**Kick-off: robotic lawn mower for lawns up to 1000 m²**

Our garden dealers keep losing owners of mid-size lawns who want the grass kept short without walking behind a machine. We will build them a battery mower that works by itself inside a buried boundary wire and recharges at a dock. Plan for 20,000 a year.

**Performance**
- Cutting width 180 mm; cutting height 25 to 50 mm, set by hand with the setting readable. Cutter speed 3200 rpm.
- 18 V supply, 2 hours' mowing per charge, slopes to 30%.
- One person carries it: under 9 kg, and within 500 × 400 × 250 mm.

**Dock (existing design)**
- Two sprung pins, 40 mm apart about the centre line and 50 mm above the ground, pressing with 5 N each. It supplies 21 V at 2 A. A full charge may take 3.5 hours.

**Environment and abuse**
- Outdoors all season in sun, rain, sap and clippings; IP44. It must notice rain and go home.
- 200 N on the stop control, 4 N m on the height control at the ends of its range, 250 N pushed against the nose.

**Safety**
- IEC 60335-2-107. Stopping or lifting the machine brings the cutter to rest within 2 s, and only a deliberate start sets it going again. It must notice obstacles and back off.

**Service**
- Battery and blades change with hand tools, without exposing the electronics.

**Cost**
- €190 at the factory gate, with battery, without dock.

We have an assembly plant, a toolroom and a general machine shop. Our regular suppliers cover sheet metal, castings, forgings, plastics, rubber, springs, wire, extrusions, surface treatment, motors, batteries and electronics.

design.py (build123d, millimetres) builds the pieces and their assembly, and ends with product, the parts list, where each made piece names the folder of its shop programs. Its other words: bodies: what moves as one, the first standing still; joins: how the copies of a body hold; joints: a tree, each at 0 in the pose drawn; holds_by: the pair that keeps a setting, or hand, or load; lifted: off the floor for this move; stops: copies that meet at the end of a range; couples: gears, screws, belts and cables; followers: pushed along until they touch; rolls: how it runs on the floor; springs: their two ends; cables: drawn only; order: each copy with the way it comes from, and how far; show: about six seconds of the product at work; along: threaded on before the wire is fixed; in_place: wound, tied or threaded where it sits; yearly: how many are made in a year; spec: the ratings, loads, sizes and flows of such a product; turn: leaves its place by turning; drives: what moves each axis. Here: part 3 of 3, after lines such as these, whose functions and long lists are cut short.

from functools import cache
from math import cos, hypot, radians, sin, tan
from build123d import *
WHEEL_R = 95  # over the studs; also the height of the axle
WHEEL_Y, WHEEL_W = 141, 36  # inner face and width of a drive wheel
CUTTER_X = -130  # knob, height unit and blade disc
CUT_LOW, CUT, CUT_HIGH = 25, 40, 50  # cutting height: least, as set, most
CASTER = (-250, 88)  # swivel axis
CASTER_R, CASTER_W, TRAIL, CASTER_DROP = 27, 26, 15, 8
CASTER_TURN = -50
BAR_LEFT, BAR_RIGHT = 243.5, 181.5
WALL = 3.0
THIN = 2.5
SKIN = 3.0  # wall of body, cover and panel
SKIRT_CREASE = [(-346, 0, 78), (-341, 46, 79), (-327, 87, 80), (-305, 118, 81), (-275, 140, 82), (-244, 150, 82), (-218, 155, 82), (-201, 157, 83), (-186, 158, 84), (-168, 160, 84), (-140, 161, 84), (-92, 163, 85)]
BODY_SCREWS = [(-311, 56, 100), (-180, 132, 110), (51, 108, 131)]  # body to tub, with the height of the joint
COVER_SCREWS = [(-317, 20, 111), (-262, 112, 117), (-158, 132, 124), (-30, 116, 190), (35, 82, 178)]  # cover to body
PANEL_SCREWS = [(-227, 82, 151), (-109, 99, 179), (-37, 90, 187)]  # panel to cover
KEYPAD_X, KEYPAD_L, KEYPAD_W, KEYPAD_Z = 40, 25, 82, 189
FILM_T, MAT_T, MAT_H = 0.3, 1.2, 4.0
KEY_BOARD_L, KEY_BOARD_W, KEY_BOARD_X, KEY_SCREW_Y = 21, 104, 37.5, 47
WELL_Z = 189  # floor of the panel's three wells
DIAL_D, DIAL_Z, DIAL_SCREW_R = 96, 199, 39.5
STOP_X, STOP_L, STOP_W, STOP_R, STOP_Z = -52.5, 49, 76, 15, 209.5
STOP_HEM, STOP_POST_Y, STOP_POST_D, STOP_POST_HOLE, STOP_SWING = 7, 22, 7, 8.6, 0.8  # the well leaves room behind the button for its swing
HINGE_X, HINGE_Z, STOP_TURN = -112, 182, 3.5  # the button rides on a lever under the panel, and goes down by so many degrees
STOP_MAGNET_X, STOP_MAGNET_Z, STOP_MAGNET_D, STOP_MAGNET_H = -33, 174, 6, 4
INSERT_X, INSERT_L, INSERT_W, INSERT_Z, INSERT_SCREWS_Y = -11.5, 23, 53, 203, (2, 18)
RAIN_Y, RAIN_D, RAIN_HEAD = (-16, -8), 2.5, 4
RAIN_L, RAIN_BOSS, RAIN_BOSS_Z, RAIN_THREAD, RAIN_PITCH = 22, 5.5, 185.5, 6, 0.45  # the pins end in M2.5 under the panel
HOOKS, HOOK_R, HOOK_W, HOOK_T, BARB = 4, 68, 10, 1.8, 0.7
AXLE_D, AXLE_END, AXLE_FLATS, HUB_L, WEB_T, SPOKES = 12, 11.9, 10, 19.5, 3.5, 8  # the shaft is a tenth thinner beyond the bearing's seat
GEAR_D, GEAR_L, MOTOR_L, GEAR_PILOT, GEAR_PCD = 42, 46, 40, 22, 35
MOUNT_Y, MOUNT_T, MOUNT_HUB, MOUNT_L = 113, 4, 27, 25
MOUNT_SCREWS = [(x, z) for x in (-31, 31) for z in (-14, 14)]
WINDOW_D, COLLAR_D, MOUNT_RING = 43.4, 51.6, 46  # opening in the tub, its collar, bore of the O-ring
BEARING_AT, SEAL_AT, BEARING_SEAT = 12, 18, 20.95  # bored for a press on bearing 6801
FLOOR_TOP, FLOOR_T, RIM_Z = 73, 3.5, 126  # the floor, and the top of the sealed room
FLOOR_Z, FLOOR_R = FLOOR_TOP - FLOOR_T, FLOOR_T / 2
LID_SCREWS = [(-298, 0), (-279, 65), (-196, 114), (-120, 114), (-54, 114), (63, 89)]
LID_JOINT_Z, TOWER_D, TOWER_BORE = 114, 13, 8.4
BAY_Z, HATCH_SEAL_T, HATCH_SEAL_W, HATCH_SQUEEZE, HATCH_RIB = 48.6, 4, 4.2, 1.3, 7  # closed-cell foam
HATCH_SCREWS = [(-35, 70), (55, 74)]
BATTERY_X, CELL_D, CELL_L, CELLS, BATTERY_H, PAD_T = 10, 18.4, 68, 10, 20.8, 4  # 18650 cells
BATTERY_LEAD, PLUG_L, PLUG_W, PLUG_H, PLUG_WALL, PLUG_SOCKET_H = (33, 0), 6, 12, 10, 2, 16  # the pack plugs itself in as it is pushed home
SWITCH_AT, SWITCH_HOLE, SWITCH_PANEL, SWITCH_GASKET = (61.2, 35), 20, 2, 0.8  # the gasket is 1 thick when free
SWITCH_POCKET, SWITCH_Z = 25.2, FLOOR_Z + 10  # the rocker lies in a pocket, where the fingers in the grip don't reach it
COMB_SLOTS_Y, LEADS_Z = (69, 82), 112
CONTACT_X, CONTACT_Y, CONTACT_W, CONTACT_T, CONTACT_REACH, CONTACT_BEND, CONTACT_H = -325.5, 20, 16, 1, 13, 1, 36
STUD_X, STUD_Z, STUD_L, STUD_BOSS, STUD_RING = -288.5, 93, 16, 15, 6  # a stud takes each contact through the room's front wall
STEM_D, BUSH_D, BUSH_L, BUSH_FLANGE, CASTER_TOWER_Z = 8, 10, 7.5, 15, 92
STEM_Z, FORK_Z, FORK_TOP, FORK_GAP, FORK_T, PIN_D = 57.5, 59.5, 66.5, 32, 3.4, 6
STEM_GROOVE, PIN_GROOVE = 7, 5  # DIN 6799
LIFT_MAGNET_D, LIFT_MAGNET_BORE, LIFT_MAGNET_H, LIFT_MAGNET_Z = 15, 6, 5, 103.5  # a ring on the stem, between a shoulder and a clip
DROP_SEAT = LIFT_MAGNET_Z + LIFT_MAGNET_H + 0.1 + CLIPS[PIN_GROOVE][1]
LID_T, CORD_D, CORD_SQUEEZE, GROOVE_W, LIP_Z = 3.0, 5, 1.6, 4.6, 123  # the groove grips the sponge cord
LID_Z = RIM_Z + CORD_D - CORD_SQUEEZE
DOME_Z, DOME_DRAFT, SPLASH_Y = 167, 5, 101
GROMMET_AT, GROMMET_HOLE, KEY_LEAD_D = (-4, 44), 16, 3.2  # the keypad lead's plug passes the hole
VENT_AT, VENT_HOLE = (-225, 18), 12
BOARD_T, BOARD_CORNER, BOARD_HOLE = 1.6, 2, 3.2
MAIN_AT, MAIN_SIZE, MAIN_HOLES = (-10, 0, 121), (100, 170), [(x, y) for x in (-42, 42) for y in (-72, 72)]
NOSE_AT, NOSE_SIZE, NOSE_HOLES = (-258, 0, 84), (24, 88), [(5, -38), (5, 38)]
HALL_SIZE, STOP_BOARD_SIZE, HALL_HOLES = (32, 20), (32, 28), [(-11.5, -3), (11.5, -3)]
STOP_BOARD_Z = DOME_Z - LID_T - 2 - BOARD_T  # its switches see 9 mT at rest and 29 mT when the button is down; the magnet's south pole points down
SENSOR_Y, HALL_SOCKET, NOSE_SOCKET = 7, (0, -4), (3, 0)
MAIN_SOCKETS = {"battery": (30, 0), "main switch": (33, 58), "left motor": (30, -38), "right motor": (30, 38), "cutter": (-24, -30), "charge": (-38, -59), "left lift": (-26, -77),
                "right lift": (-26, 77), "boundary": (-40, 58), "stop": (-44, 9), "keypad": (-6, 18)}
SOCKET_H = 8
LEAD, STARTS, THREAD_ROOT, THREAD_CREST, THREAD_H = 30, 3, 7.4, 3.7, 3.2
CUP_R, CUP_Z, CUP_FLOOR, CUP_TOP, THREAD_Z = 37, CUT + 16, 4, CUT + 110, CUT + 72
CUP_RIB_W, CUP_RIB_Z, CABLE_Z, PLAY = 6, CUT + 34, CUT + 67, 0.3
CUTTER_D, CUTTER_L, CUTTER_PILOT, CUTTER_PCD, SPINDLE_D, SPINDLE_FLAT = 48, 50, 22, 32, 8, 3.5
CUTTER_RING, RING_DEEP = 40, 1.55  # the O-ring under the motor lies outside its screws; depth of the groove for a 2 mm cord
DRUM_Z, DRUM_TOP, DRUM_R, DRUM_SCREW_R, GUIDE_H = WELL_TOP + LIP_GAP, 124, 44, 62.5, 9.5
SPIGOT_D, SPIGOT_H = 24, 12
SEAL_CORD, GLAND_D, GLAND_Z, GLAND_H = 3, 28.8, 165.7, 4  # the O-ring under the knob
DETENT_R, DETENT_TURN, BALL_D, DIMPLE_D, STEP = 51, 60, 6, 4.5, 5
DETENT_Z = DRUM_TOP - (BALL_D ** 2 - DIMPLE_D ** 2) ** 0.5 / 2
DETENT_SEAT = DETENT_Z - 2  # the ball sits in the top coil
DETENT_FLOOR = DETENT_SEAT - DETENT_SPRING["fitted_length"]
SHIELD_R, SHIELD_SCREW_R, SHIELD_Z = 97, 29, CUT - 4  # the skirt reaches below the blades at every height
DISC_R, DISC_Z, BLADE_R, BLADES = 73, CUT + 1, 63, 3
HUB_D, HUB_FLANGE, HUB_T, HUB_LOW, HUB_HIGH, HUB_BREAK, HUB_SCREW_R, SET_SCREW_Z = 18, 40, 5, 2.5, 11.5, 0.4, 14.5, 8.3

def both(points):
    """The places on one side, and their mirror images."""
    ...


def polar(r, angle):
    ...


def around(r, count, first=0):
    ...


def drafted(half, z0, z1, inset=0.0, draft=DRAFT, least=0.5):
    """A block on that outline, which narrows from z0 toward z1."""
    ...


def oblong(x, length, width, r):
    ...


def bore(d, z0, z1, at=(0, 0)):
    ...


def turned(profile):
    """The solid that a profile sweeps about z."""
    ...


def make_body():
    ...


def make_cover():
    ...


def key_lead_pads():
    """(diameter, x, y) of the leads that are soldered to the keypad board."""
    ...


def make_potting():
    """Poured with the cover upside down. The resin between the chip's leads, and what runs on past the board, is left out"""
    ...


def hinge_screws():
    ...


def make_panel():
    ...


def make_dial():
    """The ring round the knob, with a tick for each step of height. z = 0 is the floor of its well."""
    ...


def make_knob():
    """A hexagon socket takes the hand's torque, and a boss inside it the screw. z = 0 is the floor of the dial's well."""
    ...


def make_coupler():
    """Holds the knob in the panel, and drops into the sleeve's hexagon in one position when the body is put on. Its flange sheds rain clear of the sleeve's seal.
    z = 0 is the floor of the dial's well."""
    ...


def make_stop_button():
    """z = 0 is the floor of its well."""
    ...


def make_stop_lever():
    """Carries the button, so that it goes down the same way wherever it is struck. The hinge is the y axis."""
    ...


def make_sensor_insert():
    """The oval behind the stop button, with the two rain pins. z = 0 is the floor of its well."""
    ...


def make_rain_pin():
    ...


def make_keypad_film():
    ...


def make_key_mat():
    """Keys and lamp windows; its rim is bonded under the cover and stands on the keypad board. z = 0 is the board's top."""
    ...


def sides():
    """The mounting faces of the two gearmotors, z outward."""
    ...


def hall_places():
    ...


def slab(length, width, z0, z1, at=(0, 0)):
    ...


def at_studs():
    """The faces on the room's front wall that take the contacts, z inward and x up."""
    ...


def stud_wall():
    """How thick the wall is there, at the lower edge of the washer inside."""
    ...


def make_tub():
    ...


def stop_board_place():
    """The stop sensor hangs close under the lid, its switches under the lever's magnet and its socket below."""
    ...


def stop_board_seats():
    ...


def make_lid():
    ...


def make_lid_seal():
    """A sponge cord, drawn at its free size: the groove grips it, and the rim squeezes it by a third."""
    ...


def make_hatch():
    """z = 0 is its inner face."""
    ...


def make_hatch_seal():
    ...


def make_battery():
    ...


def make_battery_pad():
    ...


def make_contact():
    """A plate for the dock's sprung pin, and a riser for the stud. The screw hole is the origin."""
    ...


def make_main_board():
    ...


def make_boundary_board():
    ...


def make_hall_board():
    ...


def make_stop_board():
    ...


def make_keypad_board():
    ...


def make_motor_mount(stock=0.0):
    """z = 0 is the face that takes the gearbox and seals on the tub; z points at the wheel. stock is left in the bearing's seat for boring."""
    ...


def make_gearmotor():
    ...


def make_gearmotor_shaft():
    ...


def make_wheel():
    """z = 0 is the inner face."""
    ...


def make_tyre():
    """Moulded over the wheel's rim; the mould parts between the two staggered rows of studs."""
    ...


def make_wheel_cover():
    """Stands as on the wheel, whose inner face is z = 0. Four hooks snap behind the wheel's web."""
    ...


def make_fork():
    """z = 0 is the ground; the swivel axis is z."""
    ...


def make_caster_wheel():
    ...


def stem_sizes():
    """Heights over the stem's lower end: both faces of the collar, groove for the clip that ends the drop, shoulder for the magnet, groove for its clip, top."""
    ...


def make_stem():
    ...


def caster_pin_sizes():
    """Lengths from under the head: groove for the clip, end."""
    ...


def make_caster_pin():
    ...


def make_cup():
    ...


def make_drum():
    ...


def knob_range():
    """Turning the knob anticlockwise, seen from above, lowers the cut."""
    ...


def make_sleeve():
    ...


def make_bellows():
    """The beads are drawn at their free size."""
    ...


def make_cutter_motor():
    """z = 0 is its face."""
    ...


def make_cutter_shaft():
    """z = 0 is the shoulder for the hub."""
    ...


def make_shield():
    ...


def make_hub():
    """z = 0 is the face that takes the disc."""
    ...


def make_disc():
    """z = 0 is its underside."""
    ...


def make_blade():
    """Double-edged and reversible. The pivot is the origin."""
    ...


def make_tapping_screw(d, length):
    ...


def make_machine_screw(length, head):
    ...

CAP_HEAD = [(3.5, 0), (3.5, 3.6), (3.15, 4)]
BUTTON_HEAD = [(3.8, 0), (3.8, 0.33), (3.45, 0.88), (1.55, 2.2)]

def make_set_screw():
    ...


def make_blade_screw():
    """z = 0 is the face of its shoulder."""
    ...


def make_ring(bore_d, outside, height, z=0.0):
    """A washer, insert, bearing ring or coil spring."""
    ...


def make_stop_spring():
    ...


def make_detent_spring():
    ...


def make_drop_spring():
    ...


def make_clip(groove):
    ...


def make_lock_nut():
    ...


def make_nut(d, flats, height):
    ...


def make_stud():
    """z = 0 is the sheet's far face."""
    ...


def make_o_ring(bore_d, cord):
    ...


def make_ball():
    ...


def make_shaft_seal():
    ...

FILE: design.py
def make_bush():
    with BuildPart() as bush:
        add(turned([(STEM_D / 2 + 0.02, 1), (BUSH_FLANGE / 2, 1), (BUSH_FLANGE / 2, 0), (BUSH_D / 2, 0), (BUSH_D / 2, 1.8 - BUSH_L), (BUSH_D / 2 - 0.3, 1 - BUSH_L), (STEM_D / 2 + 0.02, 1 - BUSH_L)]))
    return bush.part


def make_grommet():
    """It is slit, and closes round the lead; the slit is left out"""
    r = GROMMET_HOLE / 2
    with BuildPart() as grommet:
        add(turned([(0, 2), (r + 1, 2), (r + 2, 1), (r + 2, 0), (r, 0), (r, -LID_T), (r + 0.8, -LID_T), (r - 0.3, -LID_T - 1.8), (0, -LID_T - 1.8)]))
        add(bore(KEY_LEAD_D - 0.3, -LID_T - 2, 3), mode=Mode.SUBTRACT)
    return grommet.part


def make_vent():
    r = VENT_HOLE / 2
    with BuildPart() as vent:
        add(turned([(0, 5), (r + 1.5, 5), (r + 2.5, 4), (r + 2.5, 0), (r, 0), (r, -LID_T), (r + 0.5, -LID_T - 0.1), (r - 0.5, -7), (r - 1.7, -7), (r - 1.7, 2), (0, 2)]))
    return vent.part


def make_main_switch():
    """z = 0 is the front of the gasket on the panel; the rocker lies under a silicone boot."""
    r = SWITCH_HOLE / 2
    with BuildPart() as switch:
        add(turned([(0, 6), (r - 4, 5.5), (r, 2.5), (r + 2, 1.5), (r + 2, 0), (r - 0.1, 0), (r - 0.1, -16), (0, -16)]))
        for side in (-1, 1):
            add(Solid.extrude(Face(Wire.make_polygon([(-2.5, side * y, z) for y, z in ((r - 1, -SWITCH_PANEL - SWITCH_GASKET), (r + 0.6, -SWITCH_PANEL - SWITCH_GASKET), (r - 0.5, -13), (r - 1, -13))])), (5, 0, 0)))
            with Locations((0, side * 4, -16)):
                Box(4.8, 0.8, 7, align=(Align.CENTER, Align.CENTER, Align.MAX))
        add(slab(1.4, 2, -6, -1.2, (-r, 0)))
    return switch.part


def make_battery_socket():
    """z = 0 is the panel's front; the mouth is a funnel for the pack's plug."""
    length, width = PLUG_L + 2 * PLUG_WALL, PLUG_W + 2 * PLUG_WALL
    with BuildPart() as socket:
        add([slab(length, width, 0, PLUG_SOCKET_H), slab(length + 3, width + 3, -1.2, 0)])
        for side in (-1, 1):
            add(Solid.extrude(Face(Wire.make_polygon([(-2, side * (width / 2 + y), z) for y, z in ((-1, FLOOR_T), (0.8, FLOOR_T), (-0.2, 12), (-1, 12))])), (4, 0, 0)))
        add([slab(PLUG_L + 0.2, PLUG_W + 0.2, -1.2, PLUG_H - 2), drafted(oblong(0, PLUG_L + 3.2, PLUG_W + 3.2, 0.5), -1.2, 1.2, draft=35)], mode=Mode.SUBTRACT)
    return socket.part


def make_ring_terminal(hole, outside):
    with BuildPart() as terminal:
        with BuildSketch():
            Circle(outside / 2)
            with Locations((outside / 4 + 1.5, 0)):
                Rectangle(outside / 2 + 3, 2.8)
            Circle(hole / 2, mode=Mode.SUBTRACT)
        extrude(amount=0.75)
        add(Solid.make_cylinder(1.65, 8, Plane((outside / 2 + 2, 0, 1.65), z_dir=(1, 0, 0))))
    return terminal.part


def on_cutter(z=0.0, turn=0.0):
    return Location((CUTTER_X, 0, z), (0, 0, turn))


def upward(x, y, z):
    """A screw that is driven from below."""
    return Location((x, y, z), (180, 0, 0))


def at_axles():
    return [Location(side) * Location((0, 0, 0), (0, 0, angle)) for side, angle in zip(sides(), (BAR_LEFT, -BAR_RIGHT))]


def at_casters():
    return [Location((CASTER[0], side * CASTER[1], 0), (0, 0, CASTER_TURN)) for side in (-1, 1)]


def at_blades():
    return [on_cutter(DISC_Z, 360 * k / BLADES) * Location((BLADE_R, 0, 0)) for k in range(BLADES)]


def key_board_place():
    return Location((KEY_BOARD_X, 0, KEYPAD_Z - SKIN - MAT_H - BOARD_T))


def board_screws():
    places = [(Location(MAIN_AT), MAIN_HOLES), (Location(NOSE_AT), NOSE_HOLES), *[(place, HALL_HOLES) for place in hall_places()]]
    hanging = [(x, y, STOP_BOARD_Z) for x, y, _ in stop_board_seats()] + both([(KEY_BOARD_X, KEY_SCREW_Y, key_board_place().position.Z)])
    return [place * Location((x, y, BOARD_T)) for place, holes in places for x, y in holes] + [upward(*at) for at in hanging]


HATCH_Z = BAY_Z - HATCH_SEAL_T + HATCH_SQUEEZE
HUB_Z = DISC_Z + WALL
WHEEL_AT = WHEEL_Y - MOUNT_Y

if __name__ == "__main__":
    big, small = make_tapping_screw(3.9, 13), make_tapping_screw(2.9, 9.5)
    cap_screw, button_screw = make_machine_screw(10, CAP_HEAD), make_machine_screw(8, BUTTON_HEAD)
    faces, axles, casters, blades = [Location(side) for side in sides()], at_axles(), at_casters(), at_blades()
    pins = [place * Location((TRAIL, 0, CASTER_R), (-90, 0, 0)) for place in casters]
    gear_screws = [face * Location((*at, MOUNT_T)) for face in faces for at in around(GEAR_PCD / 2, 4, 45)]
    pin_head = -FORK_GAP / 2 - FORK_T
    stop_posts, contacts = both([(STOP_X, STOP_POST_Y)]), both([(CONTACT_X, CONTACT_Y)])
    studs, rain_ends = [Location(face) for face in at_studs()], [upward(INSERT_X, y, RAIN_BOSS_Z) for y in RAIN_Y]
    nut, wide_washer = make_nut(4, 7, 3.2), make_ring(4.3, 12, 1)
    cutter_screws = [on_cutter() * upward(*at, CUP_Z) for at in around(CUTTER_PCD / 2, 4, 45)]

    def copies(piece, places):
        return [place * piece for place in places]

    def lifted(places, z):
        return [place * Location((0, 0, z)) for place in places]

    assembly = Compound(children=[
        Location() * make_tub(),  # Tub-1
        Location() * make_lid(),  # Lid-1
        Location((0, 0, LID_Z - CORD_D / 2)) * make_lid_seal(),  # Lid seal-1
        *copies(big, [upward(x, y, LID_JOINT_Z - WALL) for x, y in both(LID_SCREWS)]),  # Lid screw
        Location((*GROMMET_AT, DOME_Z)) * make_grommet(),  # Grommet-1
        Location((*VENT_AT, LID_Z + LID_T)) * make_vent(),  # Vent-1
        Location() * make_body(),  # Body-1
        *copies(big, [upward(x, y, z - WALL) for x, y, z in both(BODY_SCREWS)]),  # Body screw
        Location() * make_cover(),  # Top cover-1
        *copies(small, [upward(x, y, z - THIN) for x, y, z in both(COVER_SCREWS)]),  # Cover screw
        Location() * make_panel(),  # Centre panel-1
        *copies(small, [upward(x, y, z - SKIN) for x, y, z in both(PANEL_SCREWS)]),  # Panel screw
        on_cutter(WELL_Z) * make_dial(),  # Dial ring-1
        Location((INSERT_X, 0, WELL_Z)) * make_sensor_insert(),  # Sensor insert-1
        *copies(make_rain_pin(), [Location((INSERT_X, y, INSERT_Z)) for y in RAIN_Y]),  # Rain pin
        *copies(make_ring_terminal(2.7, 5.5), rain_ends),  # Rain terminal
        *copies(make_nut(RAIN_D, 5, 2), lifted(rain_ends, 0.75)),  # Rain nut
        *copies(small, [upward(x, y, WELL_Z - SKIN) for x, y in [(CUTTER_X + x, y) for x, y in around(DIAL_SCREW_R, 3)] + [(INSERT_X, y) for y in INSERT_SCREWS_Y]]),  # Trim screw
        on_cutter(WELL_Z) * make_knob(),  # Height knob-1
        on_cutter(WELL_Z) * make_coupler(),  # Knob coupler-1
        upward(CUTTER_X, 0, WELL_Z - 1 - WALL) * big,  # Knob screw-1
        Location((STOP_X, 0, WELL_Z)) * make_stop_button(),  # Stop button-1
        *copies(make_stop_spring(), [Location((*at, WELL_Z)) for at in stop_posts]),  # Stop spring
        Location((HINGE_X, 0, HINGE_Z)) * make_stop_lever(),  # Stop lever-1
        *copies(wide_washer, [upward(*at) for at in hinge_screws()]),  # Hinge washer
        *copies(big, [upward(x, y, z - 1) for x, y, z in hinge_screws()]),  # Hinge screw
        *copies(small, [upward(*at, HINGE_Z) for at in stop_posts]),  # Stop screw

        Location((STOP_MAGNET_X, 0, STOP_MAGNET_Z)) * make_ring(0, STOP_MAGNET_D, STOP_MAGNET_H),  # Stop magnet-1
        Location((KEYPAD_X, 0, KEYPAD_Z)) * make_keypad_film(),  # Keypad film-1
        Location((KEYPAD_X, 0, KEYPAD_Z - SKIN - MAT_H)) * make_key_mat(),  # Key mat-1
        key_board_place() * make_keypad_board(),  # Keypad board-1
        Location() * make_potting(),  # Keypad potting-1
        Location(MAIN_AT) * make_main_board(),  # Main board-1
        Location(NOSE_AT) * make_boundary_board(),  # Boundary board-1
        *copies(make_hall_board(), hall_places()),  # Hall sensor board
        stop_board_place() * make_stop_board(),  # Stop sensor board-1
        *copies(small, board_screws()),  # Board screw
        Location((BATTERY_X, 0, HATCH_Z)) * make_battery(),  # Battery-1
        Location((*BATTERY_LEAD, FLOOR_Z)) * make_battery_socket(),  # Battery socket-1
        *copies(make_battery_pad(), [Location((BATTERY_X, y, HATCH_Z + BATTERY_H)) for y in (-45, 45)]),  # Battery pad
        Location((0, 0, HATCH_Z)) * make_hatch(),  # Battery hatch-1
        Location((0, 0, HATCH_Z)) * make_hatch_seal(),  # Hatch seal-1
        *copies(big, [upward(x, y, HATCH_Z - WALL) for x, y in both(HATCH_SCREWS)]),  # Hatch screw
        upward(*SWITCH_AT, SWITCH_Z - SWITCH_GASKET) * make_main_switch(),  # Main switch-1
        upward(*SWITCH_AT, SWITCH_Z) * make_ring(SWITCH_HOLE, SWITCH_HOLE + 4, 1),  # Switch gasket-1
        *copies(make_contact(), [Location((*at, FLOOR_TOP)) for at in contacts]),  # Charging contact
        *copies(make_stud(), lifted(studs, -CONTACT_T)),  # Contact stud
        *copies(make_o_ring(STUD_RING, 2), lifted(studs, RING_DEEP - 1)),  # Stud seal
        *copies(make_ring(4.3, 9, 0.8), lifted(studs, stud_wall())),  # Stud washer
        *copies(nut, lifted(studs, stud_wall() + 0.8)),  # Stud nut
        *copies(make_ring_terminal(4.3, 8), lifted(studs, stud_wall() + 4)),  # Ring terminal
        *copies(make_ring(4.1, 7.6, 0.9), lifted(studs, stud_wall() + 4.75)),  # Spring washer
        *copies(nut, lifted(studs, stud_wall() + 5.65)),  # Terminal nut
        *copies(small, [Location((*at, FLOOR_TOP + CONTACT_T)) for at in contacts]),  # Contact screw
        *copies(make_motor_mount(), faces),  # Motor mount
        *copies(make_o_ring(MOUNT_RING, 2), lifted(faces, RING_DEEP - 1)),  # Mount seal
        *copies(big, [face * Location((*at, MOUNT_T)) for face in faces for at in MOUNT_SCREWS]),  # Mount screw
        *copies(make_gearmotor(), faces),  # Wheel gearmotor
        *copies(make_gearmotor_shaft(), axles),  # Wheel gearmotor shaft
        *copies(make_ring(4.1, 7, 1), gear_screws),  # Gearmotor screw seal
        *copies(cap_screw, lifted(gear_screws, 1)),  # Gearmotor screw
        *copies(make_ring(15, 21, 5), lifted(faces, BEARING_AT)),  # Wheel bearing outer ring
        *copies(make_ring(AXLE_D, 14.9, 5), lifted(axles, BEARING_AT)),  # Wheel bearing inner ring
        *copies(make_shaft_seal(), [face * upward(0, 0, SEAL_AT + 7) for face in faces]),  # Shaft seal
        *copies(make_wheel(), lifted(axles, WHEEL_AT)),  # Drive wheel
        *copies(make_tyre(), lifted(axles, WHEEL_AT)),  # Tyre
        *copies(make_ring(8.4, 16, 1.6), lifted(axles, WHEEL_AT + HUB_L)),  # Wheel washer
        *copies(make_lock_nut(), lifted(axles, WHEEL_AT + HUB_L + 1.6)),  # Wheel nut
        *copies(make_wheel_cover(), [axle * Location((0, 0, WHEEL_AT), (0, 0, -180 / HOOKS)) for axle in axles]),  # Wheel cover
        *copies(make_bush(), [place for x, y in both([CASTER])[::-1] for place in (upward(x, y, FLOOR_Z), Location((x, y, CASTER_TOWER_Z)))]),  # Caster bush
        *copies(make_fork(), casters),  # Caster fork
        *copies(make_stem(), lifted(casters, STEM_Z)),  # Caster stem
        *copies(make_clip(STEM_GROOVE), lifted(casters, STEM_Z + stem_sizes()[2])),  # Stem clip
        *copies(make_ring(LIFT_MAGNET_BORE, LIFT_MAGNET_D, LIFT_MAGNET_H), lifted(casters, LIFT_MAGNET_Z)),  # Lift magnet
        *copies(make_clip(PIN_GROOVE), lifted(casters, STEM_Z + stem_sizes()[4])),  # Magnet clip
        *copies(make_drop_spring(), lifted(casters, DROP_SEAT)),  # Drop spring
        *copies(make_caster_wheel(), pins),  # Caster wheel
        *copies(make_caster_pin(), lifted(pins, pin_head)),  # Caster axle
        *copies(make_clip(PIN_GROOVE), lifted(pins, pin_head + caster_pin_sizes()[0])),  # Axle clip
        on_cutter() * make_drum(),  # Guide drum-1
        *copies(big, [on_cutter() * Location((*at, DRUM_Z + WALL)) for at in around(DRUM_SCREW_R, 4, 45)]),  # Drum screw
        on_cutter() * make_sleeve(),  # Height sleeve-1
        on_cutter(GLAND_Z + GLAND_H / 2) * make_o_ring(SPIGOT_D, SEAL_CORD),  # Sleeve seal-1
        on_cutter() * Location((*polar(DETENT_R, DETENT_TURN), DETENT_Z)) * make_ball(),  # Detent ball-1
        on_cutter() * Location((*polar(DETENT_R, DETENT_TURN), DETENT_FLOOR)) * make_detent_spring(),  # Detent spring-1
        on_cutter() * make_cup(),  # Motor cup-1
        on_cutter() * make_bellows(),  # Bellows-1
        on_cutter(CUP_Z + CUP_FLOOR + 1 - RING_DEEP) * make_o_ring(CUTTER_RING, 2),  # Cutter motor seal-1
        on_cutter(CUP_Z + CUP_FLOOR) * make_cutter_motor(),  # Cutter motor-1
        on_cutter(HUB_Z + HUB_HIGH) * make_cutter_shaft(),  # Cutter motor shaft-1
        *copies(wide_washer, cutter_screws),  # Cutter motor washer
        *copies(make_machine_screw(12, BUTTON_HEAD), lifted(cutter_screws, 1)),  # Cutter motor screw
        on_cutter() * make_shield(),  # Blade shield-1
        *copies(small, [on_cutter() * upward(*at, CUP_Z - THIN) for at in around(SHIELD_SCREW_R, 4)]),  # Shield screw
        on_cutter(HUB_Z) * make_hub(),  # Disc hub-1
        on_cutter(HUB_Z) * Location((SPINDLE_FLAT + 5, 0, SET_SCREW_Z), (0, 90, 0)) * make_set_screw(),  # Hub set screw-1
        upward(CUTTER_X, 0, HUB_Z - HUB_LOW) * wide_washer,  # Hub washer-1
        upward(CUTTER_X, 0, HUB_Z - HUB_LOW - 1) * button_screw,  # Hub screw-1
        on_cutter(DISC_Z) * make_disc(),  # Blade disc-1
        *copies(button_screw, [on_cutter() * upward(*at, DISC_Z) for at in around(HUB_SCREW_R, 3, 60)]),  # Disc screw
        *copies(make_ring(4, 5, 6, -6), [place * upward(0, 0, 0) for place in blades]),  # Blade insert
        *copies(make_blade(), lifted(blades, CUT - DISC_Z)),  # Blade
        *copies(make_blade_screw(), [place * upward(0, 0, 0) for place in blades]),  # Blade screw
    ])


def each(name, *numbers):
    """Copies by number; one number n stands for 1 to n."""
    return [f"{name}-{k}" for k in (range(1, numbers[0] + 1) if len(numbers) == 1 else range(numbers[0], numbers[1] + 1))]


def made(folder, material, finish, **more):
    return {"folder": folder, "material": material, "finish": finish, **more}


def stainless(name):
    return {"bought": name, "material": "stainless steel 304", "finish": "stainless steel"}


def tapped(places, z0, z1):
    return [{"male": False, "d": 4, "pitch": 0.7, "from": [x, y, z0], "to": [x, y, z1]} for x, y in places]


def put(copies, way, travel=None, **more):
    return {"put": [copies] if isinstance(copies, str) else copies, "from": list(way), "travel": travel or 30, **more}


UP, DOWN = (0, 0, 1), (0, 0, -1)
RED, GREY, LIGHT_GREY, BLACK = "#e0261c plastic", "#596062 plastic", "#7d8588 plastic", "#1c1d1e plastic"
GEARMOTOR = "brushless planetary gear motor 42 mm, 18 V, 15 W, 100:1, 40 rpm, 2.5 N m, Hall sensors as encoder, shaft 12 with flats and M8 end to order"
CUTTER_MOTOR = "brushless motor 48 mm, 18 V, 50 W, 3200 rpm, 0.15 N m, sealed bearings, Hall sensors as encoder, thermistor in the winding"
SIDES = [("left", 1, -1), ("right", 2, 1)]
CASTER_AXIS, CASTER_AHEAD = ([*polar(1, CASTER_TURN + a), 0] for a in (-90, 180))
DETENT_AT = [CUTTER_X + polar(DETENT_R, DETENT_TURN)[0], polar(DETENT_R, DETENT_TURN)[1]]


def drive_steps(name, n, side):
    # The bearing is pressed into the bare mount, which lies on the anvil. The gearmotor's shaft then slides through it without force; a fitting sleeve takes the seal over the flats
    out, back = (0, side, 0), (0, -side, 0)
    return [{"group": f"{name} drive", "steps": [
        {"put": [f"Motor mount-{n}"]}, put([f"Wheel bearing outer ring-{n}", f"Wheel bearing inner ring-{n}"], out, 20),
        put([f"Wheel gearmotor-{n}", f"Wheel gearmotor shaft-{n}"], back, 70),
        *[put(each(piece, 4 * n - 3, 4 * n), out) for piece in ("Gearmotor screw seal", "Gearmotor screw")],
        put(f"Shaft seal-{n}", out, 46), put(f"Mount seal-{n}", back, 95)]},
        put(f"@{name} drive", out, 95), put(each("Mount screw", 4 * n - 3, 4 * n), out)]


def caster_steps(name, n, side):
    # The fork is moulded round the stem, not pushed on
    return [{"group": f"{name} caster", "steps": [
        {"put": [f"Caster stem-{n}"]}, put(f"Caster fork-{n}", DOWN, 15), put(f"Caster wheel-{n}", DOWN, 45), put(f"Caster axle-{n}", CASTER_AXIS, 46), put(f"Axle clip-{n}", CASTER_AHEAD, 12)]},
        put(f"@{name} caster", DOWN, 100), put(f"Stem clip-{n}", CASTER_AHEAD, 12), put(f"Lift magnet-{n}", UP, 20), put(f"Magnet clip-{n}", CASTER_AHEAD, 10), put(f"Drop spring-{n}", UP, 20)]


def contact_steps(n):
    inward, outward = (1, 0, 0), (-1, 0, 0)
    return [{"group": f"contact {n}", "steps": [{"put": [f"Charging contact-{n}"]}, put(f"Contact stud-{n}", outward, 20), put(f"Stud seal-{n}", inward, 20)]},
            put(f"@contact {n}", outward, 20), *[put(f"{piece}-{n}", inward, 15) for piece in ("Stud washer", "Stud nut", "Ring terminal", "Spring washer", "Terminal nut")], put(f"Contact screw-{n}", UP)]


def wheel_steps(name, n, side):
    # The tyre is moulded round the wheel, not pushed on
    out = (0, side, 0)
    return [{"group": f"{name} wheel", "steps": [{"put": [f"Drive wheel-{n}"]}, put(f"Tyre-{n}", out, 40)]},
            put(f"@{name} wheel", out, 40), *[put(f"{piece}-{n}", out, 40) for piece in ("Wheel washer", "Wheel nut", "Wheel cover")]]


def cable(d, colour, *corners):
    """A cable along straight runs between corners, bent at 3.2 diameters."""
    points = [Vector(corner) for corner in corners]
    ways = [(b - a).normalized() for a, b in zip(points, points[1:])]
    through = [(points[0], ways[0])]
    for corner, a, b in zip(points[1:], ways, ways[1:]):
        run = 3.2 * d * tan(radians(a.get_angle(b) / 2))
        through += [(corner - a * run, a), (corner + b * run, b)]
    through.append((points[-1], ways[-1]))
    return {"d": d, "finish": f"{colour} rubber", "through": [["frame", [round(v, 1) for v in at], [round(v, 2) for v in way]] for at, way in through]}


def two_pairs(*corners):
    """A sensor's lead: one twisted pair for its supply, and one for its two signals."""
    return [cable(1.6, colour, *[(x, y + dy, z) for x, y, z in corners]) for colour, dy in (("red", -1.3), ("grey", 1.3))]


def into(socket, z, dy=0.0):
    """The last two corners of a cable that comes down from z into a socket of the main board."""
    x, y = MAIN_AT[0] + MAIN_SOCKETS[socket][0], MAIN_AT[1] + MAIN_SOCKETS[socket][1] + dy
    return (x, y, z), (x, y, MAIN_AT[2] + BOARD_T + SOCKET_H)


def out_of(place, socket, run, way=1):
    """The first two corners of a cable that leaves the socket of a small board, upward or downward."""
    return [tuple((place * Location((*socket, BOARD_T / 2 + way * (BOARD_T / 2 + z)))).position) for z in (6, 6 + run)]


def cables():
    front, rear = MAIN_AT[0] - MAIN_SIZE[0] / 2 - 8, MAIN_AT[0] + MAIN_SIZE[0] / 2 + 13  # where they pass the main board
    high, low = 151, 142  # crowns of the thick and the thin cables
    inner, outer = COMB_SLOTS_Y
    motor_end, (key_x, key_y), (lead, *rain) = MOUNT_Y - GEAR_L - MOTOR_L, GROMMET_AT, [(x, y) for _, x, y in key_lead_pads()]
    keys, over_lid, lug = key_board_place().position.Z, DOME_Z + 3, STUD_X + stud_wall() + 5.65
    cutter = cable(5, "black", (front, -10, CABLE_Z - 3), (front, -42, CABLE_Z - 3), (front, -42, high), *into("cutter", high))
    cutter["through"][:2] = [["cutter", [CUTTER_X + r, 0, CABLE_Z], [1, 0, 0]] for r in (CUTTER_D / 2, DRUM_R + 1)]  # the loop after the drum takes up the height
    return [
        cutter,
        cable(5, "red", (*BATTERY_LEAD, FLOOR_Z + PLUG_SOCKET_H), (*BATTERY_LEAD, 93), (rear, 0, 113), (rear, 0, high), *into("battery", high)),
        *[cable(5, "black", (0, side * motor_end, WHEEL_R), (0, side * 10, WHEEL_R), (rear, side * 10, WHEEL_R), (rear, side * 12, high), *into(f"{name} motor", high)) for name, _, side in SIDES],
        *[cable(2.2, "red", (SWITCH_AT[0], SWITCH_AT[1] + 4 * k, SWITCH_Z - SWITCH_GASKET + 23), (SWITCH_AT[0], SWITCH_AT[1] + 4 * k, 109), (47, 52 + 2 * k, 124), (47, 52 + 2 * k, low), *into("main switch", low, 2 * k))
          for k in (-1, 1)],
        *[cable(2, colour, (lug, k * CONTACT_Y, STUD_Z + 14), (lug, k * CONTACT_Y, 117), (-240, 1.6 * k - 22, 117),
                (-180, 1.6 * k - inner, LEADS_Z), (front, 1.6 * k - inner, LEADS_Z), (front, 1.6 * k - 60, low), *into("charge", low, 1.6 * k)) for k, colour in ((-1, "red"), (1, "black"))],
        *[pair for (name, _, side), place in zip(SIDES, hall_places())
          for pair in two_pairs(*out_of(place, HALL_SOCKET, 7), (-190, side * outer, LEADS_Z), (front, side * outer, LEADS_Z), (front, side * 80, low), *into(f"{name} lift", low))],
        *two_pairs(*out_of(Location(NOSE_AT), NOSE_SOCKET, 18), (-180, inner, LEADS_Z), (front, inner, LEADS_Z), (front, inner, low), *into("boundary", low)),
        # the leads of the stop sensor and the keypad lie in loops, the latter on both sides of the lid, so that lid and body can be raised to unplug them
        *two_pairs(*out_of(stop_board_place(), HALL_SOCKET, 7, -1), (-12, -24, 147), (12, -24, 147), (12, -7, 141), (-5, 8, 138), *into("stop", 138)),
        cable(KEY_LEAD_D, "grey", (*lead, keys), (*lead, over_lid), (-2, 76, over_lid), (-72, 76, over_lid), (-72, key_y, keys), (key_x, key_y, keys),
              (key_x, key_y, 150), (-62, key_y, 150), (-62, MAIN_SOCKETS["keypad"][1], 150), *into("keypad", 150)),
        # the rain pins' wires dip before they rise to their board
        *[cable(1.2, "white", *[(INSERT_X + dx, y, RAIN_BOSS_Z - 1.65) for dx in (12.75, 16)], (14, y, over_lid + 2), (*pad, over_lid + 2), (*pad, keys)) for pad, y in zip(rain, RAIN_Y)],
    ]


product = {
    "name": "Robotic lawn mower, 1000 m2, 18 V",
    "yearly": 20000,
    "pieces": {
        "Body": made("body", "ASA", GREY),
        "Top cover": made("top_cover", "ASA", RED),
        "Centre panel": made("centre_panel", "ASA", LIGHT_GREY),
        "Dial ring": made("dial_ring", "ASA", "#2b2d2f plastic"),
        "Height knob": made("height_knob", "ASA", "#6d7577 plastic"),
        "Knob coupler": made("knob_coupler", "acetal (POM)", BLACK),
        "Stop button": made("stop_button", "ASA", RED),
        "Stop lever": made("stop_lever", "PA6-GF30", BLACK),
        "Stop spring": made("stop_spring", "stainless steel 304", "stainless steel"),
        "Sensor insert": made("sensor_insert", "ASA", "#2b2d2f plastic"),
        "Rain pin": made("rain_pin", "stainless steel 316", "stainless steel",
                         threads=[{"male": True, "d": RAIN_D, "pitch": RAIN_PITCH, "from": [0, 0, -RAIN_L], "to": [0, 0, RAIN_THREAD - RAIN_L]}]),
        "Keypad film": made("keypad_film", "PET", "#3a3c3e plastic"),
        "Key mat": made("key_mat", "TPE", "#c9cccd rubber"),
        "Tub": made("tub", "PP-GF30", BLACK),
        "Lid": made("lid", "PP-GF30", BLACK),
        "Battery hatch": made("battery_hatch", "PP-GF30", BLACK),
        "Hatch seal": made("hatch_seal", "foam", "black foam"),
        "Battery pad": made("battery_pad", "foam", "dark grey foam"),
        "Charging contact": made("charging_contact", "brass C260", "nickel"),
        "Motor mount": made("motor_mount", "PA6-GF30", BLACK),
        "Drive wheel": made("drive_wheel", "PP-GF30", BLACK),
        "Tyre": made("tyre", "TPE", "#1c1d1e rubber"),
        "Wheel cover": made("wheel_cover", "ASA", "#c8160f plastic"),
        "Caster fork": made("caster_fork", "PA6-GF30", BLACK),
        "Caster wheel": made("caster_wheel", "PP", BLACK),
        "Caster stem": made("caster_stem", "stainless steel 304", "stainless steel"),
        "Caster axle": made("caster_axle", "stainless steel 304", "stainless steel"),
        "Drop spring": made("drop_spring", "stainless steel 304", "stainless steel"),
        "Guide drum": made("guide_drum", "PP-GF30", BLACK),
        "Height sleeve": made("height_sleeve", "acetal (POM)", "#e8e6dc plastic"),
        "Detent spring": made("detent_spring", "stainless steel 304", "stainless steel"),
        "Motor cup": made("motor_cup", "PP-GF30", "#3a3c3e plastic"),
        "Bellows": made("bellows", "rubber EPDM", "black rubber"),
        "Blade shield": made("blade_shield", "PP", BLACK),
        "Disc hub": made("disc_hub", "aluminium 6061-T6", "aluminium"),
        "Blade disc": made("blade_disc", "PA6-GF30", "#33373f plastic"),
        "Blade": made("blade", "stainless steel 420", "stainless steel"),
        "Main board": made("main_board", "FR4", "green"),
        "Boundary board": made("boundary_board", "FR4", "green"),
        "Hall sensor board": made("hall_board", "FR4", "green"),
        "Stop sensor board": made("stop_board", "FR4", "green"),
        "Keypad board": made("keypad_board", "FR4", "green"),
        "Wheel gearmotor": {"bought": GEARMOTOR, "material": "steel", "finish": "zinc steel", "grams": 580, "threads": tapped(around(GEAR_PCD / 2, 4, 45), 0, -8)},
        "Wheel gearmotor shaft": {"bought": GEARMOTOR, "material": "stainless steel 420", "finish": "stainless steel", "grams": 58,
                                  "threads": [{"male": True, "d": 8, "pitch": 1.25, "from": [0, 0, WHEEL_AT + HUB_L + 12.9], "to": [0, 0, WHEEL_AT + HUB_L - 0.1]}]},
        "Cutter motor": {"bought": CUTTER_MOTOR, "material": "aluminium", "finish": "aluminium", "grams": 390, "threads": tapped(around(CUTTER_PCD / 2, 4, 45), 0, 8)},
        "Cutter motor shaft": {"bought": CUTTER_MOTOR, "material": "stainless steel 420", "finish": "stainless steel", "grams": 32,
                               "threads": tapped([(0, 0)], 0.5 - HUB_LOW - HUB_HIGH, 9.5 - HUB_LOW - HUB_HIGH)},
        "Battery": {"bought": "lithium-ion battery pack 18 V 5.0 Ah 90 Wh, 5S2P 18650, with protection board, thermistor and 3-pole blind-mate plug", "material": "PVC", "finish": "#1f5fb4 plastic", "grams": 520},
        "Battery socket": {"bought": "snap-in blind-mate battery socket, 3 poles, 15 A", "material": "PA6", "finish": "black plastic", "grams": 3},
        "Main switch": {"bought": "round rocker switch, hole 20, on-off, 10 A, with silicone boot IP65", "material": "PA6", "finish": "black plastic", "grams": 6},
        "Switch gasket": {"bought": "flat rubber sealing washer 20 x 24 x 1", "material": "rubber EPDM", "finish": "black rubber", "grams": 0.12},
        "Vent": {"bought": "snap-in membrane vent plug for a 12 mm hole, IP67", "material": "PA6", "finish": "grey plastic", "grams": 2},
        "Grommet": {"bought": "slit rubber sealing grommet for a 16 mm hole and a 3.2 mm cable, 3 mm panel", "material": "rubber EPDM", "finish": "black rubber", "grams": 1.8},
        "Lid seal": {"bought": "closed-cell EPDM sponge cord 5 mm, its ends bonded", "material": "foam", "finish": "black foam", "grams": 9},
        "Keypad potting": {"bought": "soft two-part polyurethane potting resin", "material": "rubber", "finish": "black rubber", "grams": 11},
        "Ring terminal": {"bought": "crimp ring terminal M4, bare, 0.5-1.5 mm2", "material": "copper", "finish": "tin", "grams": 0.9},
        "Rain terminal": {"bought": "crimp ring terminal M2.5, bare, 0.25-1.5 mm2", "material": "copper", "finish": "tin", "grams": 0.6},
        "Contact stud": stainless(f"STUD M4x{STUD_L}"),
        "Stud seal": {"bought": f"ORING {STUD_RING}x2"},
        "Stud washer": stainless("ISO7089 M4"),
        "Spring washer": {**stainless("spring lock washer M4, DIN 127 B, 4.1 x 7.6 x 0.9"), "grams": 0.23},
        **{name: stainless("ISO4032 M4") for name in ("Stud nut", "Terminal nut")},
        "Rain nut": stainless("ISO4032 M2.5"),
        "Wheel bearing outer ring": {"bought": "BEARING 6801"},
        "Wheel bearing inner ring": {"bought": "BEARING 6801"},
        "Shaft seal": {"bought": "rotary shaft seal 12 x 22 x 7, type AS, nbr", "material": "rubber", "finish": "black rubber", "grams": 4.1},
        "Caster bush": {"bought": "flanged plain bush 8 x 10 x 7.5, flange 15, plastic", "material": "filled pa6 with solid lubricant", "finish": "dark grey plastic", "grams": 0.45},
        "Mount seal": {"bought": f"ORING {MOUNT_RING}x2"},
        "Cutter motor seal": {"bought": f"ORING {CUTTER_RING}x2"},
        "Gearmotor screw seal": {"bought": "bonded seal washer M4, 4.1 x 7 x 1, stainless with nbr lip", "material": "stainless steel 304", "finish": "stainless steel", "grams": 0.15},
        "Sleeve seal": {"bought": f"ORING {SPIGOT_D}x{SEAL_CORD}"},
        "Detent ball": {"bought": f"BALL {BALL_D}"},
        "Stop magnet": {"bought": f"MAGNET {STOP_MAGNET_D}x{STOP_MAGNET_H}"},
        "Lift magnet": {"bought": "ring magnet 15 x 6 x 5, magnetised along, neodymium", "material": "steel", "finish": "nickel", "grams": 5.6},
        "Blade insert": {"bought": "INSERT M4x6"},
        "Blade screw": {**stainless("mower blade shoulder screw M4 x 7, shoulder 5.5 x 1, thread lock"), "grams": 1.9, "threads": [{"male": True, "d": 4, "pitch": 0.7, "from": [0, 0, 0], "to": [0, 0, -7]}]},
        **{f"{name} washer": {**stainless("large or penny washer ISO7093 M4, 12 x 1"), "grams": 0.8} for name in ("Hub", "Hinge", "Cutter motor")},
        "Wheel washer": stainless("ISO7089 M8"),
        "Wheel nut": stainless("ISO7040 M8"),
        "Stem clip": stainless(f"DIN6799 {STEM_GROOVE}"),
        **{name: stainless(f"DIN6799 {PIN_GROOVE}") for name in ("Axle clip", "Magnet clip")},
        # All M4 screws carry a patch of thread lock.
        "Hub set screw": stainless("ISO4026 M4x5"),
        "Gearmotor screw": stainless("ISO4762 M4x10"),
        "Cutter motor screw": stainless("ISO7380 M4x12"),
        **{name: stainless("ISO7380 M4x8") for name in ("Hub screw", "Disc screw")},
        **{f"{name} screw": stainless("TAPPING 3.9x13") for name in ("Lid", "Body", "Knob", "Hinge", "Hatch", "Mount", "Drum")},
        **{f"{name} screw": stainless("TAPPING 2.9x9.5") for name in ("Cover", "Panel", "Trim", "Stop", "Board", "Contact", "Shield")},
    },
    "bodies": {
        "frame": ["Tub-1"],
        **{f"{name} wheel": [f"{piece}-{n}" for piece in ("Drive wheel", "Tyre", "Wheel cover", "Wheel gearmotor shaft", "Wheel bearing inner ring", "Wheel washer", "Wheel nut")] for name, n, _ in SIDES},
        **{f"{name} fork": [f"{piece}-{n}" for piece in ("Caster fork", "Caster stem", "Stem clip", "Lift magnet", "Magnet clip", "Caster axle", "Axle clip")] for name, n, _ in SIDES},
        **{f"{name} caster": [f"Caster wheel-{n}"] for name, n, _ in SIDES},
        "knob": ["Height knob-1", "Knob coupler-1", "Knob screw-1", "Height sleeve-1"],
        "detent": ["Detent ball-1"],
        "cutter": ["Motor cup-1", "Cutter motor seal-1", "Cutter motor-1", "Blade shield-1", *each("Cutter motor washer", 4), *each("Cutter motor screw", 4), *each("Shield screw", 4)],
        "disc": ["Blade disc-1", "Disc hub-1", "Cutter motor shaft-1", "Hub set screw-1", "Hub washer-1", "Hub screw-1", *each("Disc screw", 3), *each("Blade insert", BLADES), *each("Blade screw", BLADES)],
        **{f"blade {n}": [f"Blade-{n}"] for n in range(1, BLADES + 1)},
        "stop": ["Stop button-1", "Stop lever-1", "Stop magnet-1", *each("Stop screw", 2)],
    },
    "joins": [
        *[[copy, "Sensor insert-1", "press"] for copy in each("Rain pin", 2)],
        *[[copy, "Tub-1", "press"] for copy in each("Caster bush", 4)],
        *[[copy, "Battery-1", "glue"] for copy in each("Battery pad", 2)],
        *[[copy, "Lid-1", "snap"] for copy in ("Grommet-1", "Vent-1")],
        *[[copy, "Blade disc-1", "press"] for copy in each("Blade insert", BLADES)],  # knurled, and melted in
        ["Main switch-1", "Tub-1", "snap"], ["Battery socket-1", "Tub-1", "snap"], ["Keypad film-1", "Top cover-1", "glue"],
        ["Key mat-1", "Top cover-1", "glue"], ["Keypad potting-1", "Top cover-1", "glue"], ["Lid seal-1", "Lid-1", "press"],
        *[[f"Wheel bearing inner ring-{n}", f"Wheel gearmotor shaft-{n}", "glue"] for n in (1, 2)],  # anaerobic retaining compound of medium strength, steel on steel, with activator; a puller parts it
        *[[f"{a}-{n}", f"{b}-{n}", how] for n in (1, 2) for a, b, how in (
            ("Wheel bearing outer ring", "Motor mount", "press"), ("Shaft seal", "Motor mount", "press"),
            ("Tyre", "Drive wheel", "overmould"), ("Wheel cover", "Drive wheel", "snap"), ("Caster fork", "Caster stem", "overmould"), ("Contact stud", "Charging contact", "press"),
            ("Stem clip", "Caster stem", "snap"), ("Magnet clip", "Caster stem", "snap"), ("Axle clip", "Caster axle", "snap"))],
    ],
    "joints": [
        *[{"name": f"{name} wheel", "type": "hinge", "on": "frame", "moves": f"{name} wheel", "at": [0, side * WHEEL_Y, WHEEL_R], "axis": [0, -1, 0]} for name, _, side in SIDES],
        *[{"name": f"{name} swivel", "type": "turn-slide", "on": "frame", "moves": f"{name} fork", "at": [CASTER[0], side * CASTER[1], FLOOR_Z], "axis": [0, 0, 1],
           "range": {"slide": [-CASTER_DROP, 0], "turn": [-180 - CASTER_TURN, 180 - CASTER_TURN]}, "holds_by": "load", "lifted": True} for name, _, side in SIDES],  # it swivels without end, and the ground holds it up and steers it
        *[{"name": f"{name} caster", "type": "hinge", "on": f"{name} fork", "moves": f"{name} caster", "at": list((place * Location((TRAIL, 0, CASTER_R))).position),
           "axis": CASTER_AXIS} for (name, _, _), place in zip(SIDES, at_casters())],
        {"name": "height knob", "type": "hinge", "on": "frame", "moves": "knob", "at": [CUTTER_X, 0, DRUM_TOP], "axis": [0, 0, 1], "range": knob_range(), "holds_by": ["Detent ball-1", "Height sleeve-1"]},
        {"name": "detent", "type": "slide", "on": "frame", "moves": "detent", "at": [*DETENT_AT, DETENT_Z], "axis": [0, 0, 1], "range": [-1.3, 0]},
        {"name": "cutting height", "type": "slide", "on": "frame", "moves": "cutter", "at": [CUTTER_X, 0, DRUM_Z], "axis": [0, 0, 1], "range": [CUT_LOW - CUT, CUT_HIGH - CUT]},
        {"name": "blade disc", "type": "hinge", "on": "cutter", "moves": "disc", "at": [CUTTER_X, 0, CUP_Z], "axis": [0, 0, 1]},
        *[{"name": f"blade {n}", "type": "hinge", "on": "disc", "moves": f"blade {n}", "at": list(place.position), "axis": [0, 0, 1], "holds_by": "load"} for n, place in enumerate(at_blades(), 1)],  # flung out by the spin
        {"name": "stop", "type": "hinge", "on": "frame", "moves": "stop", "at": [HINGE_X, 0, HINGE_Z], "axis": [0, 1, 0], "range": [0, STOP_TURN]},
    ],
    "stops": [
        *[{"joint": "height knob", "at": end, "between": ["Height sleeve-1", "Guide drum-1"]} for end in knob_range()],
        {"joint": "stop", "at": 0, "between": ["Stop lever-1", "Centre panel-1"]},
        {"joint": "stop", "at": STOP_TURN, "between": ["Stop button-1", "Centre panel-1"]},
    ],
    "couples": [{"follows": "cutting height", "drive": "height knob", "ratio": -LEAD / 360, "between": ["Motor cup-1", "Height sleeve-1"], "starts": STARTS}],
    "followers": [{"joint": "detent", "between": ["Detent ball-1", "Height sleeve-1"], "toward": 1}],
    "springs": [
        *[{"copy": f"Stop spring-{n}", "from": ["frame", [x, y, WELL_Z]], "to": ["stop", [x, y, STOP_Z - THIN]]} for n, (x, y) in enumerate(both([(STOP_X, STOP_POST_Y)]), 1)],
        *[{"copy": f"Drop spring-{n}", "from": [f"{name} fork", [CASTER[0], side * CASTER[1], DROP_SEAT]], "to": ["frame", [CASTER[0], side * CASTER[1], LID_Z]]} for name, n, side in SIDES],
        {"copy": "Detent spring-1", "from": ["frame", [*DETENT_AT, DETENT_FLOOR]], "to": ["detent", [*DETENT_AT, DETENT_SEAT]]},
        {"copy": "Bellows-1", "from": ["frame", [CUTTER_X, 0, DRUM_Z]], "to": ["cutter", [CUTTER_X, 0, CUP_Z]]},  # a seal that stretches with the height
    ],
    "rolls": {"along": [-1, 0, 0], "wheels": [*[[f"{name} wheel", f"Tyre-{n}"] for name, n, _ in SIDES], *[[f"{name} caster", f"Caster wheel-{n}"] for name, n, _ in SIDES]]},
    "drives": [
        *[{"joint": f"{name} wheel", "by": [f"Wheel gearmotor-{n}", f"Wheel gearmotor shaft-{n}"], "rated": 2.5, "peak": 4, "speed": 240} for name, n, _ in SIDES],
        {"joint": "blade disc", "by": ["Cutter motor-1", "Cutter motor shaft-1"], "rated": 0.15, "peak": 0.3, "speed": 19200},
    ],

    # Supply: battery 18 V (15 to 21 V), 5 Ah -> 10 A fuse -> main switch -> rail, 3 A in use, 10 A at the peak -> step-down converter, off under 13.6 V -> 3.3 V, 0.6 A for logic, radios and sensors.
    # Charge: dock 21 V, 2 A -> two contacts and their studs -> 3 A fuse, diode and a switch that the dock's own voltage closes, so a flat pack charges -> rail; the pack's thermistor rides in the battery lead.
    # Wheel motors (1.1 A, limited to 2 A) and cutter motor (3.5 A, limited to 7 A): one three-phase bridge each on the main board, phases and Hall sensors in one cable.
    # The cutter's cable also carries its winding's thermistor: it loses 4 W on a kept lawn, and in long grass the controller slows the wheels from 90 C and rests the cutter at 105 C.
    # Stop button and lift sensors: two Hall channels each, low while all is well, so that a broken wire or a missing magnet stops the mower. The button, or both casters dropping, clears a latch in each channel.
    # Either latch brakes the wheels by shorting (3.4 A) and the cutter through resistors (5.9 A, 1.5 s); the second also opens the bridges' supply. Only a new start at the keypad sets them again.
    # Bumps: the body is fixed, and the controller backs off when a wheel's current jumps, or when the inertial sensor shows that the mower doesn't follow its wheels.
    # Boundary coils: two pairs to the controller's inputs. Keys, lamps and rain pins: potted keypad board on a bus and a fuse of its own, 6-core lead through the lid's grommet.
    # The leads end in keyed plugs on the boards' sockets, and the keypad's parts over the lid at a sealed plug; the plugs are not drawn
    "cables": cables(),
    "order": [
        {"put": ["Tub-1"]},
        put(["Caster bush-1", "Caster bush-3"], DOWN, 55), put(["Caster bush-2", "Caster bush-4"], UP), put("Switch gasket-1", DOWN, 30), put("Main switch-1", DOWN, 50), put("Battery socket-1", DOWN, 50),
        *contact_steps(1), *contact_steps(2),
        put("Bellows-1", UP, 75), put("Guide drum-1", UP, 60), put(each("Drum screw", 4), UP, 70), put("Detent spring-1", UP, 50), put("Detent ball-1", UP, 40),
        {"group": "height unit", "steps": [
            {"put": ["Motor cup-1"]}, put("Cutter motor seal-1", UP, 100), put(["Cutter motor-1", "Cutter motor shaft-1"], UP, 115), put(each("Cutter motor washer", 4), DOWN), put(each("Cutter motor screw", 4), DOWN),
            put("Disc hub-1", DOWN, 20), put("Hub set screw-1", (1, 0, 0), 45), put("Hub washer-1", DOWN), put("Hub screw-1", DOWN),
            put("Height sleeve-1", UP, 35, lead=LEAD, at=[CUTTER_X, 0, 0]), put("Sleeve seal-1", UP, 20)]},
        put("@height unit", UP, 110),
        *[step for side in SIDES for step in drive_steps(*side)],
        *[step for side in SIDES for step in caster_steps(*side)],
        put(["Main board-1", "Boundary board-1", *each("Hall sensor board", 2)], UP, 60), put(each("Board screw", 10), UP, 60),
        {"group": "lid", "steps": [
            {"put": ["Lid-1"]}, put("Lid seal-1", DOWN, 20), put(["Grommet-1", "Vent-1"], UP, 15), put("Stop sensor board-1", DOWN, 50), put(each("Board screw", 11, 12), DOWN, 50)]},
        put("@lid", UP, 70), put(each("Lid screw", len(both(LID_SCREWS))), DOWN, 100),
        {"group": "panel", "steps": [
            {"put": ["Centre panel-1"]}, {"group": "insert", "steps": [{"put": ["Sensor insert-1"]}, put(each("Rain pin", 2), UP, 25)]}, put("@insert", UP), put("Dial ring-1", UP, 20),
            put(each("Trim screw", 5), DOWN), put("Height knob-1", UP), put("Knob coupler-1", DOWN), put("Knob screw-1", DOWN, 40), put(each("Stop spring", 2), UP),
            put("Stop button-1", UP, 45), {"group": "lever", "steps": [{"put": ["Stop lever-1"]}, put("Stop magnet-1", UP, 15)]}, put("@lever", DOWN),
            put(each("Hinge washer", 2), DOWN), put(each("Hinge screw", 2), DOWN), put(each("Stop screw", 2), DOWN)]},
        {"group": "top", "steps": [
            {"put": ["Top cover-1"]}, put("Keypad film-1", UP, 15), put("Key mat-1", DOWN, 20), put("Keypad board-1", DOWN, 20), put(each("Board screw", 13, 14), DOWN),
            {"put": ["Keypad potting-1"], "in_place": "poured"},
            put("@panel", DOWN, 110), put(each("Panel screw", 2 * len(PANEL_SCREWS)), DOWN, 50), put(each("Rain terminal", 2), DOWN, 10), put(each("Rain nut", 2), DOWN, 10),
            put("Body-1", DOWN, 90), put(each("Cover screw", 2 * len(COVER_SCREWS)), DOWN, 40)]},
        put("@top", UP, 150), put(each("Body screw", 2 * len(BODY_SCREWS)), DOWN, 120),
        put("Blade shield-1", DOWN, 45), put(each("Shield screw", 4), DOWN, 45),
        {"group": "disc", "steps": [{"put": ["Blade disc-1"]}, put(each("Blade insert", BLADES), DOWN, 10), put(each("Blade", BLADES), DOWN, 10), put(each("Blade screw", BLADES), DOWN, 15)]},
        put("@disc", DOWN, 40), put(each("Disc screw", 3), DOWN),
        {"group": "battery", "steps": [{"put": ["Battery-1"]}, put(each("Battery pad", 2), UP, 10)]}, put("@battery", DOWN, 50),
        {"group": "hatch", "steps": [{"put": ["Battery hatch-1"]}, put("Hatch seal-1", UP, 10)]}, put("@hatch", DOWN), put(each("Hatch screw", 4), DOWN, 40),
        *[step for side in SIDES for step in wheel_steps(*side)],
    ],
    "show": [
        {"move": {"height knob": knob_range()[1]}, "seconds": 1},
        {"move": {"blade disc": -720}, "seconds": 0.6},
        {"move": {"roll": 60, "blade disc": -1260, "left swivel.turn": -CASTER_TURN, "right swivel.turn": -CASTER_TURN}, "seconds": 0.4, "steady": True},
        {"move": {"roll": 600, "blade disc": -5040}, "seconds": 2.2, "steady": True},
        {"move": {"stop": STOP_TURN}, "seconds": 0.4},
        {"move": {"stop": 0}, "seconds": 0.3},
        {"move": {"height knob": knob_range()[0]}, "seconds": 1.2},
    ],
    "spec": {"size": [442, 359, 216.5], "grams": 7650, "volts": 18, "watts": 40, "ip": 44, "run_hours": 2, "use": "outdoor, wet", "rpm": 3200,
             "loads": [{"on": "Stop button-1", "newtons": 200, "way": [0, 0, -1]}, {"joint": "height knob", "newton_metres": 4},
                       {"on": "Body-1", "newtons": 250, "way": [1, 0, 0], "at": [SKIRT_CREASE[0][0], 0, SKIRT_CREASE[0][2]]}]},
}
